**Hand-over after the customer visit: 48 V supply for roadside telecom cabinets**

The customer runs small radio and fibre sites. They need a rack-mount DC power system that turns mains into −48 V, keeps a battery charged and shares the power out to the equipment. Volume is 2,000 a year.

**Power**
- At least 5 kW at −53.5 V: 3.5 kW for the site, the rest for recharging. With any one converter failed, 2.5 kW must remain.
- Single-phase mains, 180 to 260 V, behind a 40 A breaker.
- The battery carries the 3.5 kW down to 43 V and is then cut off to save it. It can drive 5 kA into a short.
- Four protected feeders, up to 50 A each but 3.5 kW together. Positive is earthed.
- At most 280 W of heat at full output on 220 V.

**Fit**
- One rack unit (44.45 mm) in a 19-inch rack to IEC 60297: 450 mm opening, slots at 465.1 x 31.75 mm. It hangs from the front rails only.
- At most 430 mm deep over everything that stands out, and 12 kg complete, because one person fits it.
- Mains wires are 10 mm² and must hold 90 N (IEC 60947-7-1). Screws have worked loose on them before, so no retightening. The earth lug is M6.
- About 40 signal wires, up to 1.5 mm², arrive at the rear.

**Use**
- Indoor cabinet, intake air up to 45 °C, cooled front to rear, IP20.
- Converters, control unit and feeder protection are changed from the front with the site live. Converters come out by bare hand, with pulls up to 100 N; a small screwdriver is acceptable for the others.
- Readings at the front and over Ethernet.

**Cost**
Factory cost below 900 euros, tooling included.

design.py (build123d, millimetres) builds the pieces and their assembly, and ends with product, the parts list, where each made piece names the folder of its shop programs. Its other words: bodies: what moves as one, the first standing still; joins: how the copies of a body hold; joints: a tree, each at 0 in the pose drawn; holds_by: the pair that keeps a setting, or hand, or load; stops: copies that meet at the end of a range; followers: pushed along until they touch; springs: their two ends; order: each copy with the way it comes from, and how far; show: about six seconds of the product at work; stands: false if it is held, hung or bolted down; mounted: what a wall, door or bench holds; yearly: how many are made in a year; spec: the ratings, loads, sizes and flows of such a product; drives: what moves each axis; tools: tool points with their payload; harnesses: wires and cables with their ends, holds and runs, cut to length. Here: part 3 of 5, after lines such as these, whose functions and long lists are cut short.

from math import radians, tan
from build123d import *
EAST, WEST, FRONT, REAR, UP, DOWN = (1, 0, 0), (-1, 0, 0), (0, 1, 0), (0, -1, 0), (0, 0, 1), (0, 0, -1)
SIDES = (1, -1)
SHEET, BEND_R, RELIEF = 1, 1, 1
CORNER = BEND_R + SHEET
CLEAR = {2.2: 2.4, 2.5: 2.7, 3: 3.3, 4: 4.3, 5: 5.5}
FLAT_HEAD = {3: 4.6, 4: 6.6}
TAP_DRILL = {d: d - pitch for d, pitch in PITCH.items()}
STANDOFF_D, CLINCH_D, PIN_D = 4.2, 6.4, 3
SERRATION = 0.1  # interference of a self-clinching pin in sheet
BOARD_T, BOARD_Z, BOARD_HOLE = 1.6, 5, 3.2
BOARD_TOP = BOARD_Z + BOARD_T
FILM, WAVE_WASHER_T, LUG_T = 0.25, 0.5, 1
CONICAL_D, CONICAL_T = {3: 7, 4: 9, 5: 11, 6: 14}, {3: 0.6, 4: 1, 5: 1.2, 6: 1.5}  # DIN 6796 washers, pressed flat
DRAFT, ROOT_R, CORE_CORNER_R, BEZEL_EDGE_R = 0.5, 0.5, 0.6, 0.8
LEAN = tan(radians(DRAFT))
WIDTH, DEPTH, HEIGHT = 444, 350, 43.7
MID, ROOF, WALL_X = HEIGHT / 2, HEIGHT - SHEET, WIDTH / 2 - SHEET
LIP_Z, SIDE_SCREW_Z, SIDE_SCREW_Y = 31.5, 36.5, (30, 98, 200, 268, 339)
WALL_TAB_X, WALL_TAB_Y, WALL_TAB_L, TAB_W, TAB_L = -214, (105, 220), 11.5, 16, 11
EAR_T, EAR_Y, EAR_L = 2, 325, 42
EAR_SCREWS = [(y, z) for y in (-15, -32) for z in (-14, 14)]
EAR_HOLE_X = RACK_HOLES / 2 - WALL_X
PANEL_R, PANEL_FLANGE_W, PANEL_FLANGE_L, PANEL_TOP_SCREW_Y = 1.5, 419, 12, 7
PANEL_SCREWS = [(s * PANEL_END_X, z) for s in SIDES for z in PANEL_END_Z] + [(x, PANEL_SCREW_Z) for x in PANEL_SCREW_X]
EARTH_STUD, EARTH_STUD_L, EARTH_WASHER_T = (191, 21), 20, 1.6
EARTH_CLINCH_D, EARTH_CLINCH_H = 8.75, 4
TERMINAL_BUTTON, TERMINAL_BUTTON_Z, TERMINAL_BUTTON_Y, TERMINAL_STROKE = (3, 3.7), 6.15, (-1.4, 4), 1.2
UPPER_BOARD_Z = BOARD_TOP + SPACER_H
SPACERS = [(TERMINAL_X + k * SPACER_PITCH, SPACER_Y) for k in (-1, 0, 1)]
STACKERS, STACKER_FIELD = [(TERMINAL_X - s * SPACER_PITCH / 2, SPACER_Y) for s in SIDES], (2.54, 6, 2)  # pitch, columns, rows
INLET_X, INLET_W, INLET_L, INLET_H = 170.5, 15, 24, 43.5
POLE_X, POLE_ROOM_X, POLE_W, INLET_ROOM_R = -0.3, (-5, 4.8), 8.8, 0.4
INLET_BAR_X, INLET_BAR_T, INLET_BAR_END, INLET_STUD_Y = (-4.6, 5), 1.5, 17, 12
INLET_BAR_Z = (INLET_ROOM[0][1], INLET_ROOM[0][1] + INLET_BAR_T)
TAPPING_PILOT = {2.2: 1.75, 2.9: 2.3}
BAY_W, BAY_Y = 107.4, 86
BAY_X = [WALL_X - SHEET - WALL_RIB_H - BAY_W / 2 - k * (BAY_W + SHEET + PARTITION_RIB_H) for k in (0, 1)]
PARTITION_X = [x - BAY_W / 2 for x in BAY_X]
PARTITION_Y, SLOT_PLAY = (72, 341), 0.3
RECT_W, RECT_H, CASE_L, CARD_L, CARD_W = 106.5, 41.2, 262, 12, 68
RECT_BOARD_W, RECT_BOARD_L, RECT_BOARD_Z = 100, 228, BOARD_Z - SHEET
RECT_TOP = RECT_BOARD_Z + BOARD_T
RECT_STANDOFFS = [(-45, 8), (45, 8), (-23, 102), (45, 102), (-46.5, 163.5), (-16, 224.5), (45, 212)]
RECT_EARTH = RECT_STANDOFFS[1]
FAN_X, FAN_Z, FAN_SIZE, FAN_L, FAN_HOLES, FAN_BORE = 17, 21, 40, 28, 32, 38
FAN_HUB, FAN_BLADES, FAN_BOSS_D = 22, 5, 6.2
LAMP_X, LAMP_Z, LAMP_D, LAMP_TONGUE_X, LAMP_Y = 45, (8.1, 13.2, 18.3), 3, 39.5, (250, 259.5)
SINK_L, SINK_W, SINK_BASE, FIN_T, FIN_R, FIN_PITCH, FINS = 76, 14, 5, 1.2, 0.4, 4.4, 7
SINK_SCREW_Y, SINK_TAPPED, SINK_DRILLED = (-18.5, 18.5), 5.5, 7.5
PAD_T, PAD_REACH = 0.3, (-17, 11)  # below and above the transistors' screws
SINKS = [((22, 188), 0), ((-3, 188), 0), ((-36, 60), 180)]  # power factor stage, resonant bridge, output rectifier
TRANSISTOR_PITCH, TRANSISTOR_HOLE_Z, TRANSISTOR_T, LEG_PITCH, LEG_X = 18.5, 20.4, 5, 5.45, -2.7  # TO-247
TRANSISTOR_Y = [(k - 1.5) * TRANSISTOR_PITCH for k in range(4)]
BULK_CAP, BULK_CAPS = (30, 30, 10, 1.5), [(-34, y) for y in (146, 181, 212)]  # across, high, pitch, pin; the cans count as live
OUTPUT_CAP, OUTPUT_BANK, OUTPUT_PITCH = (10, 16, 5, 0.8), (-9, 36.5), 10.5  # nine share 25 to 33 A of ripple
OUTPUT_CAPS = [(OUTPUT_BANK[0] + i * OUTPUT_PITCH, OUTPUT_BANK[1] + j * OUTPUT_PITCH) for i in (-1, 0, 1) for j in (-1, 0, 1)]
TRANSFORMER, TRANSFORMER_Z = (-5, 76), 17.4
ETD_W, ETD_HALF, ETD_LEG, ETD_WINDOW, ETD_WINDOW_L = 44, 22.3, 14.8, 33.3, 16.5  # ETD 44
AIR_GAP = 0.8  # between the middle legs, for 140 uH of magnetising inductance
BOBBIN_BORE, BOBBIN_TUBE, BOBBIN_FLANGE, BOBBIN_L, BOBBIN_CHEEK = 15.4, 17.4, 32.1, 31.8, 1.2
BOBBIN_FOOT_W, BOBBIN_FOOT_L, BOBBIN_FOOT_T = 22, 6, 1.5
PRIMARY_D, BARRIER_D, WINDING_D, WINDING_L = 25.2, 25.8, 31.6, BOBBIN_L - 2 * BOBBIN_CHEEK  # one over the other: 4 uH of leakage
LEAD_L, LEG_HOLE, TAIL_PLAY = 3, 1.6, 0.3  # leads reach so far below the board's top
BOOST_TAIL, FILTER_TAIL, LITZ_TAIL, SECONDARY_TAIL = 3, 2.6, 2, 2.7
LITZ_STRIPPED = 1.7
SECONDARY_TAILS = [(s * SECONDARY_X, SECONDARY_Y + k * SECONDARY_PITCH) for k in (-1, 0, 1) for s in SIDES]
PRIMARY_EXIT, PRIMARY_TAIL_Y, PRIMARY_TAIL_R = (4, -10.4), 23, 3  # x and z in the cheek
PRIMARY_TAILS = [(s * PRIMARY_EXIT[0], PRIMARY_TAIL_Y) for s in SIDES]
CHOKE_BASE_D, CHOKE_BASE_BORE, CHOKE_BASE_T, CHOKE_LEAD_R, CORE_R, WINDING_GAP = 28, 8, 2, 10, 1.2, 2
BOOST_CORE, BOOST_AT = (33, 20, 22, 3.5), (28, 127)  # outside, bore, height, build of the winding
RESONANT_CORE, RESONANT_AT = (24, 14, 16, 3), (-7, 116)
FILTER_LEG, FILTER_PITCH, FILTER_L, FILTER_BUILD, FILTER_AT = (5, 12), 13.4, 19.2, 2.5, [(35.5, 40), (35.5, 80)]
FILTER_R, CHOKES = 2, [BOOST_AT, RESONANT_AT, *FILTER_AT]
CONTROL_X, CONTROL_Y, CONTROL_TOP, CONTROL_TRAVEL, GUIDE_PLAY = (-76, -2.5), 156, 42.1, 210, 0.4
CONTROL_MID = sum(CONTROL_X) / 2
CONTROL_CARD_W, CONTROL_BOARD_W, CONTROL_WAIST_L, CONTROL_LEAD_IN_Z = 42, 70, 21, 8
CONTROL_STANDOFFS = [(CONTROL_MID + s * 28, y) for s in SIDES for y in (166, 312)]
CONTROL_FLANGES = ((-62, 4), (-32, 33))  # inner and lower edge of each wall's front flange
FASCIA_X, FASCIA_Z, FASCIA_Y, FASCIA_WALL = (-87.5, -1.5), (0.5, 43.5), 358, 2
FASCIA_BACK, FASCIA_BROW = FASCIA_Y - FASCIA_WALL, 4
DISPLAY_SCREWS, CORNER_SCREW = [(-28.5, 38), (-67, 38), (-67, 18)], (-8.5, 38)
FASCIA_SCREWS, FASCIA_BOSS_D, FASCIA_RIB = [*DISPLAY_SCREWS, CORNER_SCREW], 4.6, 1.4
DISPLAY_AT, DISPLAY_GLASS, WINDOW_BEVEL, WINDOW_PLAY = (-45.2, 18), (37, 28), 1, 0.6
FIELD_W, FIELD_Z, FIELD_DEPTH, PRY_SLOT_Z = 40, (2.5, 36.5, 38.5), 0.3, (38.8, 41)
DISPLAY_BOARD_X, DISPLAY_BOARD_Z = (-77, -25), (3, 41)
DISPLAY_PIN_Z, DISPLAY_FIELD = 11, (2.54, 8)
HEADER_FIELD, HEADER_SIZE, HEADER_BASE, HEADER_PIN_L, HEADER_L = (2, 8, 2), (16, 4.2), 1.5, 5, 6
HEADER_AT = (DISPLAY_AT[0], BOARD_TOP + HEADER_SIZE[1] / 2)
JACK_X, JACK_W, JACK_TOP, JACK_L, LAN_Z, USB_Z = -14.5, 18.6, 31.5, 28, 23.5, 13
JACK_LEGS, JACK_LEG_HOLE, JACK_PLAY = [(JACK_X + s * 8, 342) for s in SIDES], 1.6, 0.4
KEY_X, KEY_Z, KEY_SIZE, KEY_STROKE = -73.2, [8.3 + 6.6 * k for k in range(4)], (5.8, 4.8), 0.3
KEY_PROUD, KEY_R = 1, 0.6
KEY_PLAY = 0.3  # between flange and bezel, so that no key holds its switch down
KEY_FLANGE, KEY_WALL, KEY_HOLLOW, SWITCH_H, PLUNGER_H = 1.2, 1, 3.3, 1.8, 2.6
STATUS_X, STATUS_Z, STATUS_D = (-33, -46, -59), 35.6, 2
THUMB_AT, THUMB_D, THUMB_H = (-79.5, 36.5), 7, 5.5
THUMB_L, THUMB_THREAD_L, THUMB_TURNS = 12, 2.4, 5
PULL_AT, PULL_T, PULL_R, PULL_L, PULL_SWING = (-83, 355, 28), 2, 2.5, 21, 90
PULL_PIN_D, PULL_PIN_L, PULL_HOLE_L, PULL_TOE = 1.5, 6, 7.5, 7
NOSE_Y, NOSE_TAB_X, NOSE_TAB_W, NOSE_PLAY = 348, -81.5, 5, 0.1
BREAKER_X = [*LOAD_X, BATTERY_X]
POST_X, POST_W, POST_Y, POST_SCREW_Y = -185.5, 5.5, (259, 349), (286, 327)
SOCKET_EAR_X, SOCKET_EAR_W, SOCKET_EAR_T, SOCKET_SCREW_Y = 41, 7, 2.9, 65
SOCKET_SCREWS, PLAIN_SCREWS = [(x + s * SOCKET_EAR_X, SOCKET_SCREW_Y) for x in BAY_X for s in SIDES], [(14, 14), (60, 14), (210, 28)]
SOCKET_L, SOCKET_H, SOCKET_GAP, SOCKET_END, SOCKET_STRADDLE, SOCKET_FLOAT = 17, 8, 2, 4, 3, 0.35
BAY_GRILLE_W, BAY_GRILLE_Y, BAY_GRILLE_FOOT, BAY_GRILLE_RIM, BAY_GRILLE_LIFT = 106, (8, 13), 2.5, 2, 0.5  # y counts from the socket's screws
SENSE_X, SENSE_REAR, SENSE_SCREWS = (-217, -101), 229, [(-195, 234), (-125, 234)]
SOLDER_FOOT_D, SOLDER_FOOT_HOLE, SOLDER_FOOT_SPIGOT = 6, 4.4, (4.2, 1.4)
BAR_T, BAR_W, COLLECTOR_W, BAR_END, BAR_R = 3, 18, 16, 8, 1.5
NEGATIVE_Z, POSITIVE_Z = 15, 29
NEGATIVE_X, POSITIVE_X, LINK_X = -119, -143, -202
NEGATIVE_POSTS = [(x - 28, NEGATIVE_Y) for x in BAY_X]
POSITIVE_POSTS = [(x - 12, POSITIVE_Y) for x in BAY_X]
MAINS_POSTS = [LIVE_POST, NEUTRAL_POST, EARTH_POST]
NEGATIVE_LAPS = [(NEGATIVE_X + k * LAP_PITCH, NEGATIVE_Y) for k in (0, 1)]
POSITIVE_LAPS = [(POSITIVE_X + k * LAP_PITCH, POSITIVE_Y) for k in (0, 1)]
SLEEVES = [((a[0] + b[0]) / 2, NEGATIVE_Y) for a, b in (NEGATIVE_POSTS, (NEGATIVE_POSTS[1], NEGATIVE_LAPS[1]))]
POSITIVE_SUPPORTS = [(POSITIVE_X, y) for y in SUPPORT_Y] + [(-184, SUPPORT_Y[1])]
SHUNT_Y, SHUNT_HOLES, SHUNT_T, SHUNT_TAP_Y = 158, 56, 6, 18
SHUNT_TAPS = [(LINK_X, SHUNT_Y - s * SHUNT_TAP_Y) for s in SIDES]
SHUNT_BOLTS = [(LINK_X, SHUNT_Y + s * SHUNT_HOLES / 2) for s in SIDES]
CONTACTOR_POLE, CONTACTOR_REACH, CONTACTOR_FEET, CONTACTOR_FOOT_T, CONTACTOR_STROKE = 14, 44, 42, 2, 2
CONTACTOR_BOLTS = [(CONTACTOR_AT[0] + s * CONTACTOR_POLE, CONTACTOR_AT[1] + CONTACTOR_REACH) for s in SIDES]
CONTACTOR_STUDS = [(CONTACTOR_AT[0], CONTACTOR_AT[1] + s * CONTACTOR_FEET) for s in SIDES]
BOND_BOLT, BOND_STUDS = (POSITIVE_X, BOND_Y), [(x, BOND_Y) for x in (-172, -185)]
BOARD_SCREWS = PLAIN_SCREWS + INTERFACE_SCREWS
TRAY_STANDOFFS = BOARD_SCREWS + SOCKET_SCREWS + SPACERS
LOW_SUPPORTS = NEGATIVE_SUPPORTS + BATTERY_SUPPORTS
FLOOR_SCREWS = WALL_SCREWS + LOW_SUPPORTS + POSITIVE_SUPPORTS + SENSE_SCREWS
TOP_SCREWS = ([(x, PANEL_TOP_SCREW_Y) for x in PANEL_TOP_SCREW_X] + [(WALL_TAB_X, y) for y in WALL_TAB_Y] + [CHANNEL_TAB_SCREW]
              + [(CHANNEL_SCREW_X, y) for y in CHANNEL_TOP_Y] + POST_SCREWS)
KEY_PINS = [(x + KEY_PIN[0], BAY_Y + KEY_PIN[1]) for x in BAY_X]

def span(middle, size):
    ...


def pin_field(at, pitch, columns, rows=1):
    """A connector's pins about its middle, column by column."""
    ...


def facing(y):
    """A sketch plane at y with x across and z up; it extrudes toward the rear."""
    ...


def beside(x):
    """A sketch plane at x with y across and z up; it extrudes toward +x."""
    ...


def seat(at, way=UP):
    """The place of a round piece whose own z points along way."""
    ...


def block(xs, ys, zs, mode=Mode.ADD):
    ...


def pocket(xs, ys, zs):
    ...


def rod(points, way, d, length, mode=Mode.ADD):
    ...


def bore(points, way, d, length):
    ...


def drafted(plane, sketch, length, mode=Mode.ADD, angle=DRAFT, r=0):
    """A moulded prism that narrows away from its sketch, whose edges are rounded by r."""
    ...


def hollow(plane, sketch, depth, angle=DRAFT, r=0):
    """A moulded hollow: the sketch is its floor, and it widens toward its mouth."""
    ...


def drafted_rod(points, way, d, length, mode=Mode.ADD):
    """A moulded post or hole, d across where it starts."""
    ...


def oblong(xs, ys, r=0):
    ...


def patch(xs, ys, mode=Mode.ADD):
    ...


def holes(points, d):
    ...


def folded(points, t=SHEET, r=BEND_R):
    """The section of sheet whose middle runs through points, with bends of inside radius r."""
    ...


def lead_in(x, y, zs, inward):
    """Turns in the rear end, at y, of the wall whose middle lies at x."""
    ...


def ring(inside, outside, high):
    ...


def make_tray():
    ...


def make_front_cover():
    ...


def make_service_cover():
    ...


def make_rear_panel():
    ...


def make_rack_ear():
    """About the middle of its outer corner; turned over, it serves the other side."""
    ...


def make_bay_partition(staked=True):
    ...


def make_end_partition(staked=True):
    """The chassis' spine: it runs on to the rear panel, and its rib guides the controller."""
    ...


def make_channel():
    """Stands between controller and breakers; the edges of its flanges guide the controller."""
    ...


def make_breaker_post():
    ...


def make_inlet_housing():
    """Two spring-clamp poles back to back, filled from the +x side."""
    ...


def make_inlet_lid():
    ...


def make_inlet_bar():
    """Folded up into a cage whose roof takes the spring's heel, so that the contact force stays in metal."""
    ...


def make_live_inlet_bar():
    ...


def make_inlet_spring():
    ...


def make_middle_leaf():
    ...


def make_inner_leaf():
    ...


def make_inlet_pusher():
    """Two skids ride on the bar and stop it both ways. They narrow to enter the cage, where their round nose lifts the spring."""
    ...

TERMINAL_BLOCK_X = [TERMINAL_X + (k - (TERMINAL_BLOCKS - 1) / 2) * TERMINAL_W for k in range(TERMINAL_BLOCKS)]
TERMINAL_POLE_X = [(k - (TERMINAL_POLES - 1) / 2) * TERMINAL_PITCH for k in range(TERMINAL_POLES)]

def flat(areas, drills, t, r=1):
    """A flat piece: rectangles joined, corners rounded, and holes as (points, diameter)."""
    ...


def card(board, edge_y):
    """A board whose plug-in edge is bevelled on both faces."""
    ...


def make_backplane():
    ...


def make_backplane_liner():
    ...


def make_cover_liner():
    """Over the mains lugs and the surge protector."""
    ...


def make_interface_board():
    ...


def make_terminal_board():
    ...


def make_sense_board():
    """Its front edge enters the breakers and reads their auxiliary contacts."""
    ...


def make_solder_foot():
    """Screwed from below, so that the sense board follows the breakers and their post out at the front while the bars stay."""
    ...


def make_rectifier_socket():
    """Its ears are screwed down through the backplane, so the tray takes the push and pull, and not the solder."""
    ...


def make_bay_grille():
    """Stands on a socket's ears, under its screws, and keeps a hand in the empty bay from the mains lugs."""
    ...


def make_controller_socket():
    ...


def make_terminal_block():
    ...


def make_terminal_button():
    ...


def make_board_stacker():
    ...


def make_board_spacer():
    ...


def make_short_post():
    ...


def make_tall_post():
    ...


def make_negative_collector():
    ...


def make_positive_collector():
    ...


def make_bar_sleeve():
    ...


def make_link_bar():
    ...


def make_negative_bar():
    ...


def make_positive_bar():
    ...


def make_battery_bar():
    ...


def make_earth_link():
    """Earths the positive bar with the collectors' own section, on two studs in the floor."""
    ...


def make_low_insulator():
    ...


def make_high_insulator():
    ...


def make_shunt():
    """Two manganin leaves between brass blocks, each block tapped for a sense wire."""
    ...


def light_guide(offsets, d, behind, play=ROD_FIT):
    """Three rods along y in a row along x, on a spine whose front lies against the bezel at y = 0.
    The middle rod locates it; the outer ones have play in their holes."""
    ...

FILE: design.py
def make_fan_frame():
    """About the middle of its intake; it blows toward -y."""
    with BuildPart() as frame:
        with BuildSketch(facing(0)):
            RectangleRounded(FAN_SIZE, FAN_SIZE, 3)
            Circle(FAN_BORE / 2, mode=Mode.SUBTRACT)
            with GridLocations(FAN_HOLES, FAN_HOLES, 2, 2):
                Circle(3.4 / 2, mode=Mode.SUBTRACT)
        extrude(amount=FAN_L)
        with BuildSketch(facing(4 - FAN_L)):
            Circle(FAN_HUB / 2)
            for angle in (45, -45):
                Rectangle(FAN_SIZE, 1.6, rotation=angle)
        extrude(amount=4)
        rod([(0, -FAN_L, 0)], FRONT, FAN_HUB - 4, FAN_L - 4)
        bore([(0, 0, 0)], REAR, 3.05, FAN_L - 4)
    return frame.part


def make_fan_rotor():
    with BuildPart() as blade:
        with BuildSketch(Plane.XY.offset(FAN_HUB / 2 - 3)), Locations((0, 1 - FAN_L / 2)):
            Rectangle(1, FAN_L - 8, rotation=32)
        with BuildSketch(Plane.XY.offset(FAN_BORE / 2)), Locations((0, 1 - FAN_L / 2)):
            Rectangle(1, FAN_L - 2, rotation=50)
        loft()
    with BuildPart() as rotor:
        with Locations(*(Rot(Y=360 * k / FAN_BLADES) for k in range(FAN_BLADES))):
            add(blade.part)
        rod([(0, -2, 0)], REAR, FAN_HUB, FAN_L - 7)
        rod([(0, 0, 0)], REAR, FAN_BORE - 1, FAN_L, Mode.INTERSECT)
        bore([(0, -3.9, 0)], REAR, FAN_HUB - 3, FAN_L)
        rod([(0, -3, 0)], REAR, 3, FAN_L - 8)
    return rotor.part


# Rectifier: board and power parts

def choke_leads(at, count):
    """A pair of leads for each winding."""
    return [Vector(*at) + Vector(CHOKE_LEAD_R, 0).rotate(Axis.Z, angle) for angle in (120, 240, 60, 300)[:count]]


SINK_PLACES = [Pos(*at) * Rot(Z=angle) for at, angle in SINKS]
PRIMARY_LEADS, SECONDARY_LEADS = ([(TRANSFORMER[0] + x, TRANSFORMER[1] + y) for x, y in tails] for tails in (PRIMARY_TAILS, SECONDARY_TAILS))
TAILS = [(PRIMARY_LEADS + choke_leads(RESONANT_AT, 2), LITZ_TAIL), (SECONDARY_LEADS, SECONDARY_TAIL), (choke_leads(BOOST_AT, 2), BOOST_TAIL),
         *((choke_leads(at, 4), FILTER_TAIL) for at in FILTER_AT)]


def transistor_legs(sink, y):
    """Gate, drain and source."""
    return [(sink * Pos(LEG_X, y + k * LEG_PITCH)).position for k in (1, 0, -1)]


def sink_screws(sink):
    return [(sink * Pos(SINK_BASE / 2, y)).position for y in SINK_SCREW_Y]


def make_rectifier_board():
    def pins(caps, size):
        return [pin for at in caps for pin in pin_field(at, size[2], 1, 2)], size[3] + 0.3

    legs = [leg for sink in SINK_PLACES for y in TRANSISTOR_Y for leg in transistor_legs(sink, y)]
    screws = [screw for sink in SINK_PLACES for screw in sink_screws(sink)]
    return card(flat([(span(0, RECT_BOARD_W), (0, RECT_BOARD_L)), (span(0, CARD_W), (-CARD_L, 0)),
                      ((LAMP_TONGUE_X, RECT_BOARD_W / 2), (RECT_BOARD_L, LAMP_Y[1]))],
                     [(RECT_STANDOFFS, BOARD_HOLE), (screws, CLEAR[2.5]), (legs, LEG_HOLE), *((leads, d + TAIL_PLAY) for leads, d in TAILS),
                      pins(BULK_CAPS, BULK_CAP), pins(OUTPUT_CAPS, OUTPUT_CAP)], BOARD_T), -CARD_L)


def make_rectifier_foot():
    """Holds the board between the boost choke and its heat sink. It is soldered to the underside and screwed from below,
    so the laminate stays whole under the live sink"""
    return ring(3, SOLDER_FOOT_D, RECT_BOARD_Z - SHEET)


def sink_section():
    with BuildSketch() as section:
        patch((0, SINK_BASE), (0, FINS * FIN_PITCH + FIN_T))
        for k in range(1, FINS + 1):
            patch((0, SINK_W), (k * FIN_PITCH, k * FIN_PITCH + FIN_T))
        fillet(section.vertices(), FIN_R)
    return section.sketch


def make_heat_sink():
    """The transistors' face is x = 0; the fins lie along the air stream."""
    with BuildPart() as sink:
        extrude(facing(0) * sink_section(), SINK_L / 2, both=True)
        bore([(0, y, TRANSISTOR_HOLE_Z) for y in TRANSISTOR_Y], EAST, 3, SINK_BASE)
        bore([(SINK_BASE / 2, y) for y in SINK_SCREW_Y], UP, 2.5, SINK_TAPPED)
        bore([(SINK_BASE / 2, y) for y in SINK_SCREW_Y], UP, TAP_DRILL[2.5], SINK_DRILLED)
    return sink.part


def make_thermal_pad():
    return flat([(span(0, SINK_L), PAD_REACH)], [([(y, 0) for y in TRANSISTOR_Y], CLEAR[3])], PAD_T)


def make_transistor():
    """TO-247, standing on the board with its back toward +x."""
    with BuildPart() as transistor:
        block((-PAD_T - TRANSISTOR_T, -PAD_T), span(0, 15.9), (TRANSISTOR_HOLE_Z - 14.8, TRANSISTOR_HOLE_Z + 6.2))
        for k in (-1, 0, 1):
            block(span(LEG_X, 0.6), span(k * LEG_PITCH, 1.2), (-LEAD_L, TRANSISTOR_HOLE_Z - 10))
        bore([(0, 0, TRANSISTOR_HOLE_Z)], WEST, 3.6, 2 * TRANSISTOR_T)
    return transistor.part


def capacitor(d, high, pitch, pin):
    with BuildPart() as can:
        rod([(0, 0)], UP, d, high)
        fillet(can.edges().filter_by(GeomType.CIRCLE), 1)
        bore([(0, 0, high)], DOWN, d - 5, 0.3)
        rod([(0, s * pitch / 2) for s in SIDES], DOWN, pin, LEAD_L)
    return can.part


def make_bulk_capacitor():
    return capacitor(*BULK_CAP)


def make_output_capacitor():
    return capacitor(*OUTPUT_CAP)


def make_transformer_core(stock=0):
    """One half of an ETD 44 pair, its ground face at y = 0; stock is what grinding takes off the legs."""
    with BuildPart() as core:
        block(span(0, ETD_W), (-stock, ETD_HALF), span(0, ETD_LEG))
        bore([(0, ETD_WINDOW_L, 0)], REAR, ETD_WINDOW, ETD_HALF)
        rod([(0, ETD_WINDOW_L, 0)], REAR, ETD_LEG - 0.1, ETD_WINDOW_L - AIR_GAP / 2 + stock)
    return core.part


def make_bobbin():
    """For ETD 44; each cheek has a foot, a shelf for the core, and holes for the primary's leads."""
    cheek = (WINDING_L / 2, BOBBIN_L / 2)
    with BuildPart() as bobbin:
        drafted(beside(0), oblong(cheek, span(0, ETD_W)), BOBBIN_FLANGE / 2)
        mirror(about=Plane.YZ)
        with BuildSketch(facing(BOBBIN_L / 2)):
            Circle(BOBBIN_FLANGE / 2)
            patch(span(0, BOBBIN_FOOT_W), (-TRANSFORMER_Z, 0))
        extrude(amount=BOBBIN_L / 2, mode=Mode.INTERSECT)
        rod([(0, 0, 0)], FRONT, BOBBIN_TUBE, sum(cheek) / 2)
        fillet(bobbin.edges(Select.NEW), ROOT_R)
        for top in (BOBBIN_FOOT_T - TRANSFORMER_Z, -ETD_LEG / 2):
            drafted(facing(sum(cheek) / 2), oblong(span(0, BOBBIN_FOOT_W), (top - BOBBIN_FOOT_T, top)), -BOBBIN_FOOT_L)
            roots = bobbin.edges(Select.NEW).filter_by(Axis.X, tolerance=2 * DRAFT)
            fillet(roots.filter_by_position(Axis.Z, ROOT_R - TRANSFORMER_Z, 0), ROOT_R)
        drafted_rod([(0, ETD_HALF, 0)], REAR, BOBBIN_BORE + 2 * ETD_HALF * LEAN, ETD_HALF, Mode.SUBTRACT)
        bore([(s * PRIMARY_EXIT[0], cheek[0], PRIMARY_EXIT[1]) for s in SIDES], FRONT, LITZ_TAIL + TAIL_PLAY, BOBBIN_CHEEK + ROOT_R)
        mirror(about=Plane.XZ)
    return bobbin.part


def make_primary_winding():
    """22 turns of triple-insulated litz in two layers, about z with the board toward +y; the core counts as output side.
    The wire's own cover is the reinforced insulation. It runs unbroken through the cheek and is stripped only within the board,
    7 from the secondary."""
    (x, z), front = PRIMARY_EXIT, WINDING_L / 2 + PRIMARY_TAIL_Y
    with BuildPart() as winding:
        with BuildLine():
            FilletPolyline((x, -z, WINDING_L), (x, -z, front), (x, TRANSFORMER_Z, front), radius=PRIMARY_TAIL_R)
        with BuildSketch(Plane.XY.offset(WINDING_L)), Locations((x, -z)):
            Circle(LITZ_TAIL / 2)
        sweep()
        rod([(x, TRANSFORMER_Z, front)], FRONT, LITZ_STRIPPED, LEAD_L)
        mirror(about=Plane.YZ)
        add(ring(BOBBIN_TUBE, PRIMARY_D, WINDING_L))
        bore_rims = winding.edges().filter_by(GeomType.CIRCLE).group_by(SortBy.RADIUS)[-2]
        fillet(bore_rims, ROOT_R)
    return winding.part


def make_barrier_tape():
    """Five layers of polyester tape from cheek to cheek."""
    return ring(PRIMARY_D, BARRIER_D, WINDING_L)


def make_secondary_winding():
    """3 turns of litz rolled flat to 7 x 2.9, each end split in three: 53.5 V at 150 kHz gives 0.17 T."""
    tip = TRANSFORMER_Z + LEAD_L
    with BuildPart() as winding:
        add(ring(BARRIER_D, WINDING_D, WINDING_L))
        rod([(x, tip, WINDING_L / 2 + y) for x, y in SECONDARY_TAILS], REAR, SECONDARY_TAIL, tip - BARRIER_D / 2)
    return winding.part


def toroid(outside, inside, high, build, tail=0):
    """A ring core, or the winding round it with its two ends, so thick; the winding's underside is z = 0."""
    wall, below = (outside - inside) / 2, CHOKE_BASE_T + LEAD_L
    with BuildPart() as body:
        with BuildSketch(Plane.XZ), Locations(((outside + inside) / 4, build + high / 2)):
            if tail:
                RectangleRounded(wall + 2 * build, high + 2 * build, build + CORE_R)
            RectangleRounded(wall, high, CORE_R, mode=Mode.SUBTRACT if tail else Mode.ADD)
        revolve(axis=Axis.Z)
        if tail:
            rod([at - (0, 0, below) for at in choke_leads((0, 0), 2)], UP, tail, below + build - TAIL_PLAY)
            with Locations((-(outside + inside) / 4, 0, high + 2 * build)):  # the core shows where the first and last turns part
                Hole(WINDING_GAP / 2, 2 * build)
    return body.part


def make_boost_core():
    return toroid(*BOOST_CORE)


def make_boost_winding():
    return toroid(*BOOST_CORE, BOOST_TAIL)


def make_resonant_core():
    return toroid(*RESONANT_CORE)


def make_resonant_winding():
    return toroid(*RESONANT_CORE, LITZ_TAIL)


def make_filter_core():
    """A closed frame; live is wound on one leg, neutral on the other."""
    leg, high = FILTER_LEG
    with BuildPart() as core:
        with BuildSketch():
            RectangleRounded(FILTER_PITCH + leg, FILTER_L + 1 + 2 * leg, 3)
            Rectangle(FILTER_PITCH - leg, FILTER_L + 1, mode=Mode.SUBTRACT)
        extrude(amount=high / 2, both=True)
        fillet(core.edges().filter_by(Axis.Z, reverse=True), FILTER_R)
    return core.part


def make_filter_winding():
    """About z, with its two ends toward -y."""
    tip = FILTER_LEG[1] / 2 + FILTER_BUILD + CHOKE_BASE_T + LEAD_L
    with BuildPart() as winding:
        with BuildSketch():
            RectangleRounded(*(size + 2 * FILTER_BUILD for size in FILTER_LEG), FILTER_BUILD + FILTER_R)
            RectangleRounded(*FILTER_LEG, FILTER_R, mode=Mode.SUBTRACT)
        extrude(amount=FILTER_L / 2, both=True)
        rod([(at.X, -tip, at.Y) for at in choke_leads((FILTER_PITCH / 2, 0), 2)], FRONT, FILTER_TAIL, tip - FILTER_LEG[1] / 2 - TAIL_PLAY)
    return winding.part


def make_choke_base():
    with BuildPart() as base:
        with BuildSketch():
            Circle(CHOKE_BASE_D / 2)
            holes([(0, 0)], CHOKE_BASE_BORE)
            holes(choke_leads((0, 0), 4), BOOST_TAIL + TAIL_PLAY)
        extrude(amount=CHOKE_BASE_T)
    return base.part


# Controller

def make_controller_case():
    """A channel whose walls turn in at the front to carry the bezel, behind the keys and above the jack."""
    skin, notch = SHEET / 2, CORNER + RELIEF
    floor, (left, right) = SHEET + skin, (x + s * skin for x, s in zip(CONTROL_X, SIDES))
    with BuildPart() as case:
        extrude(facing(DEPTH) * folded([(left, CONTROL_TOP), (left, floor), (right, floor), (right, CONTROL_TOP)]), DEPTH - CONTROL_Y, REAR)
        for wall, (edge, low), s in zip((left, right), CONTROL_FLANGES, SIDES):
            lead_in(wall, CONTROL_Y, (CONTROL_LEAD_IN_Z, CONTROL_TOP), s)
            pocket(span(wall, SHEET), (DEPTH - notch, DEPTH), (low - RELIEF, CONTROL_TOP))
            pocket(span(wall, 2 * notch - SHEET), (DEPTH - notch, DEPTH), (SHEET, SHEET + notch))
            flange = folded([(wall, DEPTH - TAB_L), (wall, DEPTH - skin), (edge, DEPTH - skin)])
            extrude(Plane.XY.offset(low) * flange, CONTROL_TOP - low, UP)
        bore([(x, DEPTH, z) for x, z in FASCIA_SCREWS], REAR, CLEAR[2.2], SHEET)
        bore([(x, y, SHEET) for x, y in CONTROL_STANDOFFS], UP, STANDOFF_D, SHEET)
    return case.part


def make_controller_board():
    """Its waist passes between the case's lead-ins."""
    steps = ((CONTROL_BOARD_W, CONTROL_WAIST_L), (CONTROL_BOARD_W - 2 * CORNER - RELIEF / 2, 0), (CONTROL_CARD_W, -CARD_L))
    areas = [(span(CONTROL_MID, width), (CONTROL_Y + start, DEPTH - CORNER)) for width, start in steps]
    return card(flat(areas, [(CONTROL_STANDOFFS, BOARD_HOLE), (JACK_LEGS, JACK_LEG_HOLE)], BOARD_T), CONTROL_Y - CARD_L)


def make_display_board():
    """Seen from the front, so its x runs against the product's; a corner is cut away for the captive screw."""
    (x, z), header_z, (left, right) = DISPLAY_AT, HEADER_AT[1], DISPLAY_BOARD_X
    return flat([((-right, -left), (DISPLAY_BOARD_Z[0], THUMB_AT[1] - 4)), ((-right, -THUMB_AT[0] - 5), DISPLAY_BOARD_Z)],
                [([(-x, z) for x, z in DISPLAY_SCREWS], CLEAR[2.2]), (pin_field((-x, z + DISPLAY_PIN_Z), *DISPLAY_FIELD), 0.8),
                 (pin_field((-x, header_z), *HEADER_FIELD), 0.8)], BOARD_T)


def controller_bezel_moulding():
    """A shallow cup with windows for jack, display, keys and lamps, and a groove for the pull."""
    (pull_x, pull_y, pull_z), deep = PULL_AT, FASCIA_Y - DEPTH
    (left, right), (low, high) = FASCIA_X, FASCIA_Z
    groove_x, groove_z, groove_floor = span(pull_x, PULL_T + SLOT_PLAY), (pull_z - PULL_L - 1.5, pull_z + PULL_R), pull_y - PULL_R - 0.2
    with BuildSketch() as inside:
        patch((left + FASCIA_WALL, right - FASCIA_WALL), (low + FASCIA_WALL, high - FASCIA_WALL))
        patch((left, groove_x[1] + FASCIA_RIB), (groove_z[0] - FASCIA_RIB, groove_z[1] + FASCIA_RIB), Mode.SUBTRACT)
        fillet(inside.vertices(), CORE_CORNER_R)
    with BuildPart() as bezel:
        drafted(facing(DEPTH), oblong(FASCIA_X, FASCIA_Z, PANEL_R), -deep)
        with BuildSketch(beside(left)):  # sloping brow
            Polygon((FASCIA_Y, high - FASCIA_BROW), (FASCIA_Y, high), (FASCIA_Y - 1.5, high), align=None)
        extrude(amount=right - left, mode=Mode.SUBTRACT)
        fillet(bezel.edges().filter_by_position(Axis.Y, FASCIA_BACK, FASCIA_Y + 1), ROOT_R)
        # An arched sunk field round lamps and display, and the window's bevel
        with BuildSketch(facing(FASCIA_Y)):
            (a, b), (sill, spring, crown) = span(DISPLAY_AT[0], FIELD_W), FIELD_Z
            with BuildLine():
                Polyline((a, spring), (a, sill), (b, sill), (b, spring))
                ThreePointArc((b, spring), (DISPLAY_AT[0], crown), (a, spring))
            make_face()
        extrude(amount=FIELD_DEPTH, mode=Mode.SUBTRACT)
        with BuildSketch(facing(FASCIA_Y)), Locations(DISPLAY_AT):
            Rectangle(*(size + WINDOW_PLAY + 2 * WINDOW_BEVEL for size in DISPLAY_GLASS))
        extrude(amount=WINDOW_BEVEL, taper=45, mode=Mode.SUBTRACT)
        hollow(facing(FASCIA_BACK), inside.sketch, deep - FASCIA_WALL, r=ROOT_R)
        hollow(facing(groove_floor), oblong(groove_x, groove_z), groove_floor - FASCIA_Y)
        # Bosses for display board and case, and the captive screw's sleeve, which bears on the channel's nose
        for screws, seat_y in ((DISPLAY_SCREWS, DEPTH + BOARD_T), ([CORNER_SCREW], DEPTH)):
            drafted_rod([(x, FASCIA_BACK, z) for x, z in screws], REAR, FASCIA_BOSS_D, FASCIA_BACK - seat_y)
        drafted_rod([(x, DEPTH, z) for x, z in FASCIA_SCREWS], FRONT, TAPPING_PILOT[2.2], deep - FASCIA_RIB, Mode.SUBTRACT)
        drafted_rod([(THUMB_AT[0], FASCIA_BACK, THUMB_AT[1])], REAR, CLEAR[3] + 2 * FASCIA_RIB, FASCIA_BACK - NOSE_Y)
        drafted_rod([(THUMB_AT[0], NOSE_Y, THUMB_AT[1])], FRONT, CLEAR[3], FASCIA_BACK - NOSE_Y, Mode.SUBTRACT)
        with BuildSketch(facing(FASCIA_Y)):
            patch(span(JACK_X, JACK_W + 2 * JACK_PLAY), (BOARD_TOP - JACK_PLAY, JACK_TOP + JACK_PLAY))
            with Locations(DISPLAY_AT):
                Rectangle(*(size + WINDOW_PLAY for size in DISPLAY_GLASS))
            with Locations(*((KEY_X, z) for z in KEY_Z)):
                SlotOverall(*(size + SLOT_PLAY for size in KEY_SIZE))
            with Locations(*((x, STATUS_Z) for x in STATUS_X)):
                Circle(STATUS_D / 2)
            with Locations(THUMB_AT):
                Circle(TAP_DRILL[3] / 2 - 0.1)
            patch(groove_x, PRY_SLOT_Z)
        extrude(amount=FASCIA_WALL, mode=Mode.SUBTRACT)
    return bezel.part


def make_controller_bezel():
    with BuildPart() as bezel:
        add(controller_bezel_moulding())
        bore([(FASCIA_X[0], *PULL_AT[1:])], EAST, PULL_PIN_D, PULL_HOLE_L)
        bore([(THUMB_AT[0], FASCIA_Y, THUMB_AT[1])], REAR, 3, FASCIA_WALL)  # this thread keeps the screw captive
    return bezel.part


def make_controller_pull():
    """Hangs in its groove on a pin along x; its hooked toe stands 4 proud for a fingertip."""
    with BuildPart() as pull:
        with BuildSketch(beside(0)):
            Circle(PULL_R)
            Polygon((-PULL_R, 0), (-0.5, -5), (-0.5, 5 - PULL_L), (-PULL_R - 0.2, 4 - PULL_L), (-PULL_R - 0.2, 2 - PULL_L),
                    (PULL_R - 1, -PULL_L), (PULL_TOE - 2, -PULL_L), (PULL_TOE - 1.5, -1 - PULL_L), (PULL_TOE, -1 - PULL_L),
                    (PULL_TOE, 1 - PULL_L), (PULL_R, 4 - PULL_L), (PULL_R, 0), align=None)
            Circle(PULL_PIN_D / 2 + 0.1, mode=Mode.SUBTRACT)
        extrude(amount=PULL_T / 2, both=True)
    return pull.part


def make_display():
    with BuildPart() as display:
        block(*(span(0, size + 1) for size in DISPLAY_GLASS), (0, 4))
        block(*(span(0, size) for size in DISPLAY_GLASS), (0, FASCIA_Y - DEPTH - BOARD_T - WINDOW_BEVEL))
        pocket(*(span(0, size - 2) for size in DISPLAY_GLASS), (0, 1))
        rod([(*at, 1) for at in pin_field((0, -DISPLAY_PIN_Z), *DISPLAY_FIELD)], DOWN, 0.5, BOARD_T + 2)
    return display.part


def make_status_light_guide():
    return light_guide(STATUS_X, STATUS_D, 3, SLOT_PLAY)


def make_key():
    """Its z points to the front from the display board's face; a rib across its hollow meets the switch."""
    flange = FASCIA_BACK - DEPTH - BOARD_T - KEY_PLAY
    with BuildPart() as key:
        with BuildSketch(Plane.XY.offset(PLUNGER_H)):
            SlotOverall(*(size + KEY_FLANGE for size in KEY_SIZE))
        extrude(amount=flange - PLUNGER_H)
        with BuildSketch(Plane.XY.offset(flange)):
            SlotOverall(*KEY_SIZE)
        extrude(amount=KEY_PLAY + FASCIA_WALL + KEY_PROUD, taper=DRAFT)
        fillet(key.edges().group_by(Axis.Z)[-1], KEY_R)
        with BuildSketch(Plane.XY.offset(PLUNGER_H)):
            SlotOverall(*(size - 2 * KEY_WALL for size in KEY_SIZE))
            Rectangle(KEY_WALL, KEY_SIZE[1], mode=Mode.SUBTRACT)
        extrude(amount=KEY_HOLLOW, taper=DRAFT, mode=Mode.SUBTRACT)
    return key.part


def make_key_switch():
    with BuildPart() as switch:
        block(span(0, 4.5), span(0, 4.5), (0, SWITCH_H))
        bore([(0, 0, SWITCH_H / 2 - KEY_STROKE)], UP, 2.55, SWITCH_H)
    return switch.part


def make_key_plunger():
    with BuildPart() as plunger:
        rod([(0, 0, SWITCH_H / 2)], UP, 2.5, PLUNGER_H - SWITCH_H / 2)
    return plunger.part


def make_display_plug():
    """Its base stands on the display board's back."""
    with BuildPart() as plug:
        extrude(facing(0) * oblong(*(span(0, size) for size in HEADER_SIZE)), HEADER_BASE)
        rod([(x, BOARD_T + 0.5, z) for x, z in pin_field((0, 0), *HEADER_FIELD)], REAR, 0.5, BOARD_T + 0.5 + HEADER_PIN_L)
    return plug.part


def make_display_socket():
    with BuildPart() as socket:
        with BuildSketch(facing(-HEADER_BASE - SLOT_PLAY)):
            Rectangle(*HEADER_SIZE)
        extrude(amount=HEADER_L)
        bore([(x, 0, z) for x, z in pin_field((0, 0), *HEADER_FIELD)], REAR, 0.5, HEADER_PIN_L + 0.5)
    return socket.part

def make_network_jack():
    """RJ45 above USB-A in one shield; the mouths are at y = 0."""
    with BuildPart() as jack:
        block(span(0, JACK_W), (-JACK_L, 0), (BOARD_TOP, JACK_TOP))
        rod([(x - JACK_X, y - FASCIA_Y, BOARD_TOP) for x, y in JACK_LEGS], DOWN, JACK_LEG_HOLE - 0.3, BOARD_T + 1)
        pocket(span(0, 11.9), (-14, 0), span(LAN_Z, 6.9))
        pocket(span(0, 6.2), (-14, 0), (LAN_Z, LAN_Z + 5))
        pocket(span(0, 4.1), (-14, 0), (LAN_Z, LAN_Z + 6.5))
        for s in SIDES:
            pocket(span(s * 5.8, 3), (-0.4, 0), span(LAN_Z + 5.5, 2))
        pocket(span(0, 12.5), (-9, 0), span(USB_Z, 5.1))
        with BuildSketch(facing(0)), Locations((0, USB_Z)):  # flared lips
            Rectangle(14.5, 7.1)
        extrude(amount=1, taper=45, mode=Mode.SUBTRACT)
        block(span(0, 11.1), (-9, -0.6), (USB_Z + 0.1, USB_Z + 1.9))
    return jack.part


def make_captive_screw():
    with BuildPart() as screw:
        rod([(0, 0)], UP, THUMB_D, THUMB_H)
        fillet(screw.edges().group_by(Axis.Z)[-1], 1)
        with BuildSketch(), PolarLocations(THUMB_D / 2, 18):
            Rectangle(0.5, 0.5, rotation=45)
        extrude(amount=4, mode=Mode.SUBTRACT)
        rod([(0, 0)], DOWN, 2.3, THUMB_L)
        rod([(0, 0, -THUMB_L)], UP, 3, THUMB_THREAD_L)
        cross_recess(3, THUMB_H)
    return screw.part


# Standard parts

def cross_recess(d, top):
    wing, deep = 0.5 * d, 0.45 * d
    for plane in (Plane.XZ, Plane.YZ):
        with BuildSketch(plane) as blade:
            Polygon((-wing, top), (-wing / 3, top - deep), (wing / 3, top - deep), (wing, top), align=None)
        extrude(blade.sketch, 0.11 * d, both=True, mode=Mode.SUBTRACT)


def pan_screw(d, length, head_d, head_h, point=0.12):
    with BuildPart() as screw:
        with BuildSketch(Plane.XZ):
            with BuildLine():
                Polyline((0.3 * head_d, head_h), (0, head_h), (0, -length), (d * (0.5 - min(point, 0.4)), -length), (d / 2, point * d - length),
                         (d / 2, 0), (head_d / 2, 0), (head_d / 2, 0.4 * head_h))
                RadiusArc((0.3 * head_d, head_h), (head_d / 2, 0.4 * head_h), 0.4 * head_d)
            make_face()
        revolve(axis=Axis.Z)
        cross_recess(d, head_h)
    return screw.part


def flat_screw(d, length):
    head = FLAT_HEAD[d] / 2
    with BuildPart() as screw:
        with BuildSketch(Plane.XZ):
            Polygon((0, 0), (0, -length), (0.4 * d, -length), (d / 2, 0.1 * d - length), (d / 2, d / 2 - head), (head, 0), align=None)
        revolve(axis=Axis.Z)
        cross_recess(d, 0)
    return screw.part


def nut(d, across, high):
    with BuildPart() as hexagon:
        rod([(0, 0)], UP, 1.16 * across, high)
        chamfer(hexagon.edges().filter_by(GeomType.CIRCLE), 0.09 * across)
        with BuildSketch():
            RegularPolygon(across / 2, 6, major_radius=False)
            Circle(d / 2, mode=Mode.SUBTRACT)
        extrude(amount=high, mode=Mode.INTERSECT)
    return hexagon.part


def make_tongue_nut():
    with BuildPart() as locking:
        add(nut(3, 5.5, 2.4))
        with Locations((0, 0, 2.4)):
            Cone(2.6, 2.2, 1.6, align=(Align.CENTER, Align.CENTER, Align.MIN))
        Hole(3 / 2)
    return locking.part


def pin(d, length):
    with BuildPart() as shank:
        rod([(0, 0)], UP, d, length)
        chamfer(shank.edges().group_by(Axis.Z)[-1], d / 10)
    return shank.part


def clinch_pin(d, length):
    with BuildPart() as shank:
        add(pin(d, length))
        rod([(0, 0)], UP, d + SERRATION, SHEET)
    return shank.part


def clinch_nut(d, across, high, shank):
    with BuildPart() as clinch:
        rod([(0, 0)], UP, across, high)
        rod([(0, 0)], DOWN, shank, 0.9)
        Hole(d / 2)
    return clinch.part


def bolt(d, length, across, high):
    with BuildPart() as hexagon:
        add(nut(d, across, high))
        with Locations(seat((0, 0, high), DOWN)):
            add(pin(d, length + high))
    return hexagon.part


def conical_washer(d):
    return ring(d + SLOT_PLAY, CONICAL_D[d], CONICAL_T[d])


def make_earth_spring_washer():
    with BuildPart() as washer:
        add(ring(6.1, 11.8, EARTH_WASHER_T))
        pocket((0, 6), span(0, 0.6), (0, EARTH_WASHER_T))
    return washer.part


# Places

def at_height(points, z, way=UP):
    return [seat((x, y, z), way) for x, y, *_ in points]


def in_bays(*places):
    """The same places in each rectifier."""
    return [Pos(x, BAY_Y, SHEET) * place for x in BAY_X for place in places or [Pos()]]


def on_sinks(*places, sinks=SINK_PLACES):
    return in_bays(*(Pos(Z=RECT_TOP) * sink * place for sink in sinks for place in places or [Pos()]))


def over_washers(places, d):
    return [place * Pos(Z=CONICAL_T[d]) for place in places]


def each(places, piece):
    return [place * piece for place in places]


EARS = [Pos(s * WALL_X, EAR_Y, MID) * Rot(Y=90 - 90 * s) for s in SIDES]
INLET = Pos(INLET_X, 0, MID)
POLES = [INLET * Pos(X=POLE_X) * Rot(Y=turn) for turn in (0, 180)]
TERMINALS = [Pos(x, 0, z) * Rot(Y=turn) for z, turn in ((BOARD_TOP, 0), (UPPER_BOARD_Z, 180)) for x in TERMINAL_BLOCK_X]
TERMINAL_BUTTONS = [terminal * Pos(x, 0, TERMINAL_BUTTON_Z) for terminal in TERMINALS for x in TERMINAL_POLE_X]
BREAKERS = [Pos(x, DEPTH, SHEET) for x in BREAKER_X]
KEYS = [Pos(KEY_X, DEPTH + BOARD_T, z) * Rot(X=-90) for z in KEY_Z]
CORE_AXIS = Pos(*TRANSFORMER, RECT_TOP + TRANSFORMER_Z)
WINDING_SEAT = CORE_AXIS * Pos(Y=-WINDING_L / 2) * Rot(X=-90)
CHOKE_Z = RECT_TOP + CHOKE_BASE_T
FILTERS = at_height(FILTER_AT, CHOKE_Z + FILTER_BUILD + FILTER_LEG[1] / 2)
FILTER_LEGS = [Rot(Z=turn) * Pos(X=-FILTER_PITCH / 2) * Rot(X=90) for turn in (0, 180)]
NEGATIVE_TOP, POSITIVE_TOP = NEGATIVE_Z + BAR_T, POSITIVE_Z + BAR_T
SHUNT_TOP = NEGATIVE_TOP + SHUNT_T

# Faces on which a spring washer lies, in the order of fitting
LAP_SEATS = (at_height(CONTACTOR_BOLTS, NEGATIVE_TOP) + at_height(NEGATIVE_LAPS, NEGATIVE_TOP + BAR_T)
             + at_height(POSITIVE_LAPS + [BOND_BOLT], POSITIVE_TOP + BAR_T))
POST_SEATS = at_height(NEGATIVE_POSTS, NEGATIVE_TOP + BAR_T) + at_height(POSITIVE_POSTS, POSITIVE_TOP + BAR_T)
SHUNT_SEATS, TAP_SEATS = at_height(SHUNT_BOLTS, SHUNT_TOP), at_height(SHUNT_TAPS, SHUNT_TOP + BOARD_T)
SUPPORT_SEATS = at_height(LOW_SUPPORTS, NEGATIVE_TOP) + at_height(POSITIVE_SUPPORTS, POSITIVE_TOP)
LUG_SEATS = at_height(MAINS_POSTS, NEGATIVE_TOP + LUG_T)
BOND_SEATS = at_height(BOND_STUDS, SHEET + BAR_T)
STUDS = at_height(CONTACTOR_STUDS, 0) + [pole * Pos(0, INLET_STUD_Y, INLET_BAR_Z[0]) for pole in POLES]
STUD_GRIPS = 2 * [SHEET + CONTACTOR_FOOT_T] + 2 * [INLET_BAR_T + LUG_T]
STUD_SEATS = [stud * Pos(Z=grip) for stud, grip in zip(STUDS, STUD_GRIPS)]
EARTH_SEAT, EARTH_LUG = seat((EARTH_STUD[0], 0, EARTH_STUD[1]), REAR), (EARTH_STUD[0], SHEET + EARTH_CLINCH_H, EARTH_STUD[1])
TRANSISTOR_SEATS = on_sinks(*(seat((-PAD_T - TRANSISTOR_T, y, TRANSISTOR_HOLE_Z), WEST) for y in TRANSISTOR_Y))
CASE_EARTH_SEATS = in_bays(*at_height([RECT_EARTH], RECT_TOP))
BONDING_SEAT = EARS[0] * seat((EAR_HOLE_X, 0, 0), FRONT)
EARTH_LUG_SEAT = seat(EARTH_LUG, FRONT) * Pos(Z=LUG_T)

if __name__ == "__main__":
    board_screw, standoff_m3x4, conical_m5 = pan_screw(3, 5, 5.6, 2.4), ring(3, STANDOFF_D, RECT_BOARD_Z), conical_washer(5)
    flat_m3x3, pan_m3x6, conical_m3, washer_m6 = flat_screw(3, 3), pan_screw(3, 6, 5.6, 2.4), conical_washer(3), ring(6.4, 12, EARTH_WASHER_T)
    clinch_m6 = clinch_nut(6, 11, EARTH_CLINCH_H, EARTH_CLINCH_D)
    assembly = Compound(children=[
        Pos() * make_tray(),  # Tray-1
        Pos() * make_front_cover(),  # Front cover-1
        Pos() * make_service_cover(),  # Service cover-1
        Pos() * make_rear_panel(),  # Rear panel-1
        *each(EARS, make_rack_ear()),  # Rack ear
        Pos(X=PARTITION_X[0]) * make_bay_partition(),  # Bay partition-1
        Pos(X=PARTITION_X[1]) * make_end_partition(),  # End partition-1
        Pos() * make_channel(),  # Channel-1
        Pos(X=POST_X) * make_breaker_post(),  # Breaker post-1
        *each(at_height(TRAY_STANDOFFS, 0), ring(3, STANDOFF_D, BOARD_Z)),  # Tray standoff
        *each(at_height(KEY_PINS, HEIGHT, DOWN), clinch_pin(PIN_D, 5)),  # Key pin
        *each(at_height(FLOOR_SCREWS, 0, DOWN), flat_screw(3, 5)),  # Floor screw
        *each(at_height(TOP_SCREWS, HEIGHT), flat_screw(3, 5)),  # Top screw
        *each([seat((s * WIDTH / 2, y, SIDE_SCREW_Z), (s, 0, 0)) for s in SIDES for y in SIDE_SCREW_Y], flat_m3x3),  # Side screw
        *each([ear * seat((EAR_T, y, z), EAST) for ear in EARS for y, z in EAR_SCREWS], flat_screw(4, 4)),  # Ear screw
        *each([seat((x, 0, z), REAR) for x, z in PANEL_SCREWS], pan_screw(3, 5, 7, 1.9)),  # Panel screw
        BONDING_SEAT * clinch_m6,  # Bonding nut-1
        BONDING_SEAT * Pos(Z=EARTH_CLINCH_H) * washer_m6,  # Bonding washer-1
        BONDING_SEAT * Pos(Z=EARTH_CLINCH_H + EARTH_WASHER_T) * pan_screw(6, 6, 12, 4.6),  # Bonding screw-1
        seat((EARTH_STUD[0], SHEET, EARTH_STUD[1]), FRONT) * clinch_m6,  # Earth clinch nut-1
        EARTH_LUG_SEAT * conical_washer(6),  # Earth lug washer-1
        EARTH_LUG_SEAT * Pos(Z=CONICAL_T[6]) * bolt(6, EARTH_STUD_L, 10, 4),  # Earth stud-1
        EARTH_SEAT * washer_m6,  # Earth washer-1
        EARTH_SEAT * Pos(Z=EARTH_WASHER_T) * make_earth_spring_washer(),  # Earth spring washer-1
        EARTH_SEAT * Pos(Z=2 * EARTH_WASHER_T) * nut(6, 10, 5.2),  # Earth nut-1
        *each(STUDS, pin(4, 10)),  # Stud
        *each(STUD_SEATS, conical_washer(4)),  # Stud washer
        *each(over_washers(STUD_SEATS, 4), nut(4, 7, 3.2)),  # Stud nut

        INLET * make_inlet_housing(),  # Inlet housing-1
        INLET * make_inlet_lid(),  # Inlet lid-1
        POLES[0] * make_inlet_bar(),  # Inlet bar-1
        POLES[1] * make_live_inlet_bar(),  # Live inlet bar-1
        *each(POLES, make_inlet_spring()),  # Inlet spring
        *each(POLES, make_middle_leaf()),  # Middle leaf
        *each(POLES, make_inner_leaf()),  # Inner leaf
        POLES[0] * make_inlet_pusher(),  # Neutral pusher-1
        POLES[1] * make_inlet_pusher(),  # Live pusher-1

        Pos(Z=SHEET) * make_backplane_liner(),  # Backplane liner-1
        Pos(Z=ROOF - FILM) * make_cover_liner(),  # Cover liner-1
        Pos(Z=BOARD_Z) * make_backplane(),  # Backplane-1
        *each(in_bays(Pos(0, -SOCKET_GAP, RECT_BOARD_Z)), make_rectifier_socket()),  # Rectifier socket
        *each(at_height([(x, SOCKET_SCREW_Y) for x in BAY_X], BOARD_TOP + SOCKET_EAR_T), make_bay_grille()),  # Bay grille
        *each(at_height(SOCKET_SCREWS, BOARD_TOP + SOCKET_EAR_T + BAY_GRILLE_FOOT), pan_screw(3, 10, 5.6, 2.4)),  # Socket screw
        *each(at_height(NEGATIVE_POSTS + MAINS_POSTS, BOARD_TOP), make_short_post()),  # Short post
        *each(at_height(POSITIVE_POSTS, BOARD_TOP), make_tall_post()),  # Tall post
        Pos(Z=BOARD_Z) * make_interface_board(),  # Interface board-1
        Pos(Z=UPPER_BOARD_Z) * make_terminal_board(),  # Terminal board-1
        Pos(Z=BOARD_Z) * make_sense_board(),  # Sense board-1
        *each(at_height(SENSE_SCREWS, BOARD_Z), make_solder_foot()),  # Solder foot
        Pos(CONTROL_MID, CONTROL_Y - SOCKET_GAP, BOARD_Z) * make_controller_socket(),  # Controller socket-1
        *each(TERMINALS, make_terminal_block()),  # Terminal block
        *each(TERMINAL_BUTTONS, make_terminal_button()),  # Terminal button
        *each(at_height(STACKERS, BOARD_TOP), make_board_stacker()),  # Board stacker
        *each(at_height(SPACERS, BOARD_TOP), make_board_spacer()),  # Board spacer
        *each(at_height(BOARD_SCREWS, BOARD_TOP) + at_height(SPACERS, UPPER_BOARD_Z + BOARD_T), board_screw),  # Board screw

        *each(at_height(LOW_SUPPORTS, SHEET), make_low_insulator()),  # Low insulator
        *each(at_height(POSITIVE_SUPPORTS, SHEET), make_high_insulator()),  # High insulator
        *each(at_height(LOW_SUPPORTS + POSITIVE_SUPPORTS, SHEET, DOWN), ring(3, 4, -4)),  # Foot insert
        *each([place * Pos(Z=-BAR_T) for place in SUPPORT_SEATS], ring(4, 5, -5)),  # Head insert
        Pos(Z=NEGATIVE_Z) * make_negative_bar(),  # Negative bar-1
        Pos(Z=POSITIVE_Z) * make_positive_bar(),  # Positive bar-1
        Pos(Z=NEGATIVE_Z) * make_battery_bar(),  # Battery bar-1
        Pos(Z=NEGATIVE_Z) * make_link_bar(),  # Link bar-1
        Pos(Z=NEGATIVE_TOP) * make_negative_collector(),  # Negative collector-1
        *each(at_height(SLEEVES, NEGATIVE_TOP), make_bar_sleeve()),  # Bar sleeve
        Pos(Z=POSITIVE_TOP) * make_positive_collector(),  # Positive collector-1
        Pos() * make_earth_link(),  # Earth link-1
        *each(at_height(BOND_STUDS, 0), pin(5, 12)),  # Link stud
        *each(BOND_SEATS, conical_m5),  # Link washer
        *each(over_washers(BOND_SEATS, 5), nut(5, 8, 4.7)),  # Link nut
        *each(at_height(NEGATIVE_LAPS + SHUNT_BOLTS, NEGATIVE_Z, DOWN) + at_height(POSITIVE_LAPS + [BOND_BOLT], POSITIVE_Z, DOWN),
              clinch_nut(5, 8.7, 2, CLINCH_D)),  # Clinch nut
        *each(LAP_SEATS, conical_m5),  # Bar washer
        *each(over_washers(LAP_SEATS, 5), pan_screw(5, 10, 9.5, 3.7)),  # Bar screw
        *each(POST_SEATS, conical_m5),  # Post washer
        *each(over_washers(POST_SEATS, 5), pan_screw(5, 12, 9.5, 3.7)),  # Post screw
        *each(SHUNT_SEATS, conical_m5),  # Shunt washer
        *each(over_washers(SHUNT_SEATS, 5), pan_screw(5, 14, 9.5, 3.7)),  # Shunt screw
        *each(LUG_SEATS, conical_m5),  # Lug washer
        *each(over_washers(LUG_SEATS, 5), pan_screw(5, 10, 9.5, 3.7)),  # Lug screw
        *each(TAP_SEATS, conical_m3),  # Sense washer
        *each(over_washers(TAP_SEATS, 3), pan_m3x6),  # Sense screw
        *each(SUPPORT_SEATS, ring(4.3, 9, WAVE_WASHER_T)),  # Support washer
        *each([place * Pos(Z=WAVE_WASHER_T) for place in SUPPORT_SEATS], pan_screw(4, 8, 8, 3.1)),  # Support screw
        Pos(LINK_X, SHUNT_Y, NEGATIVE_TOP) * make_shunt(),  # Shunt-1
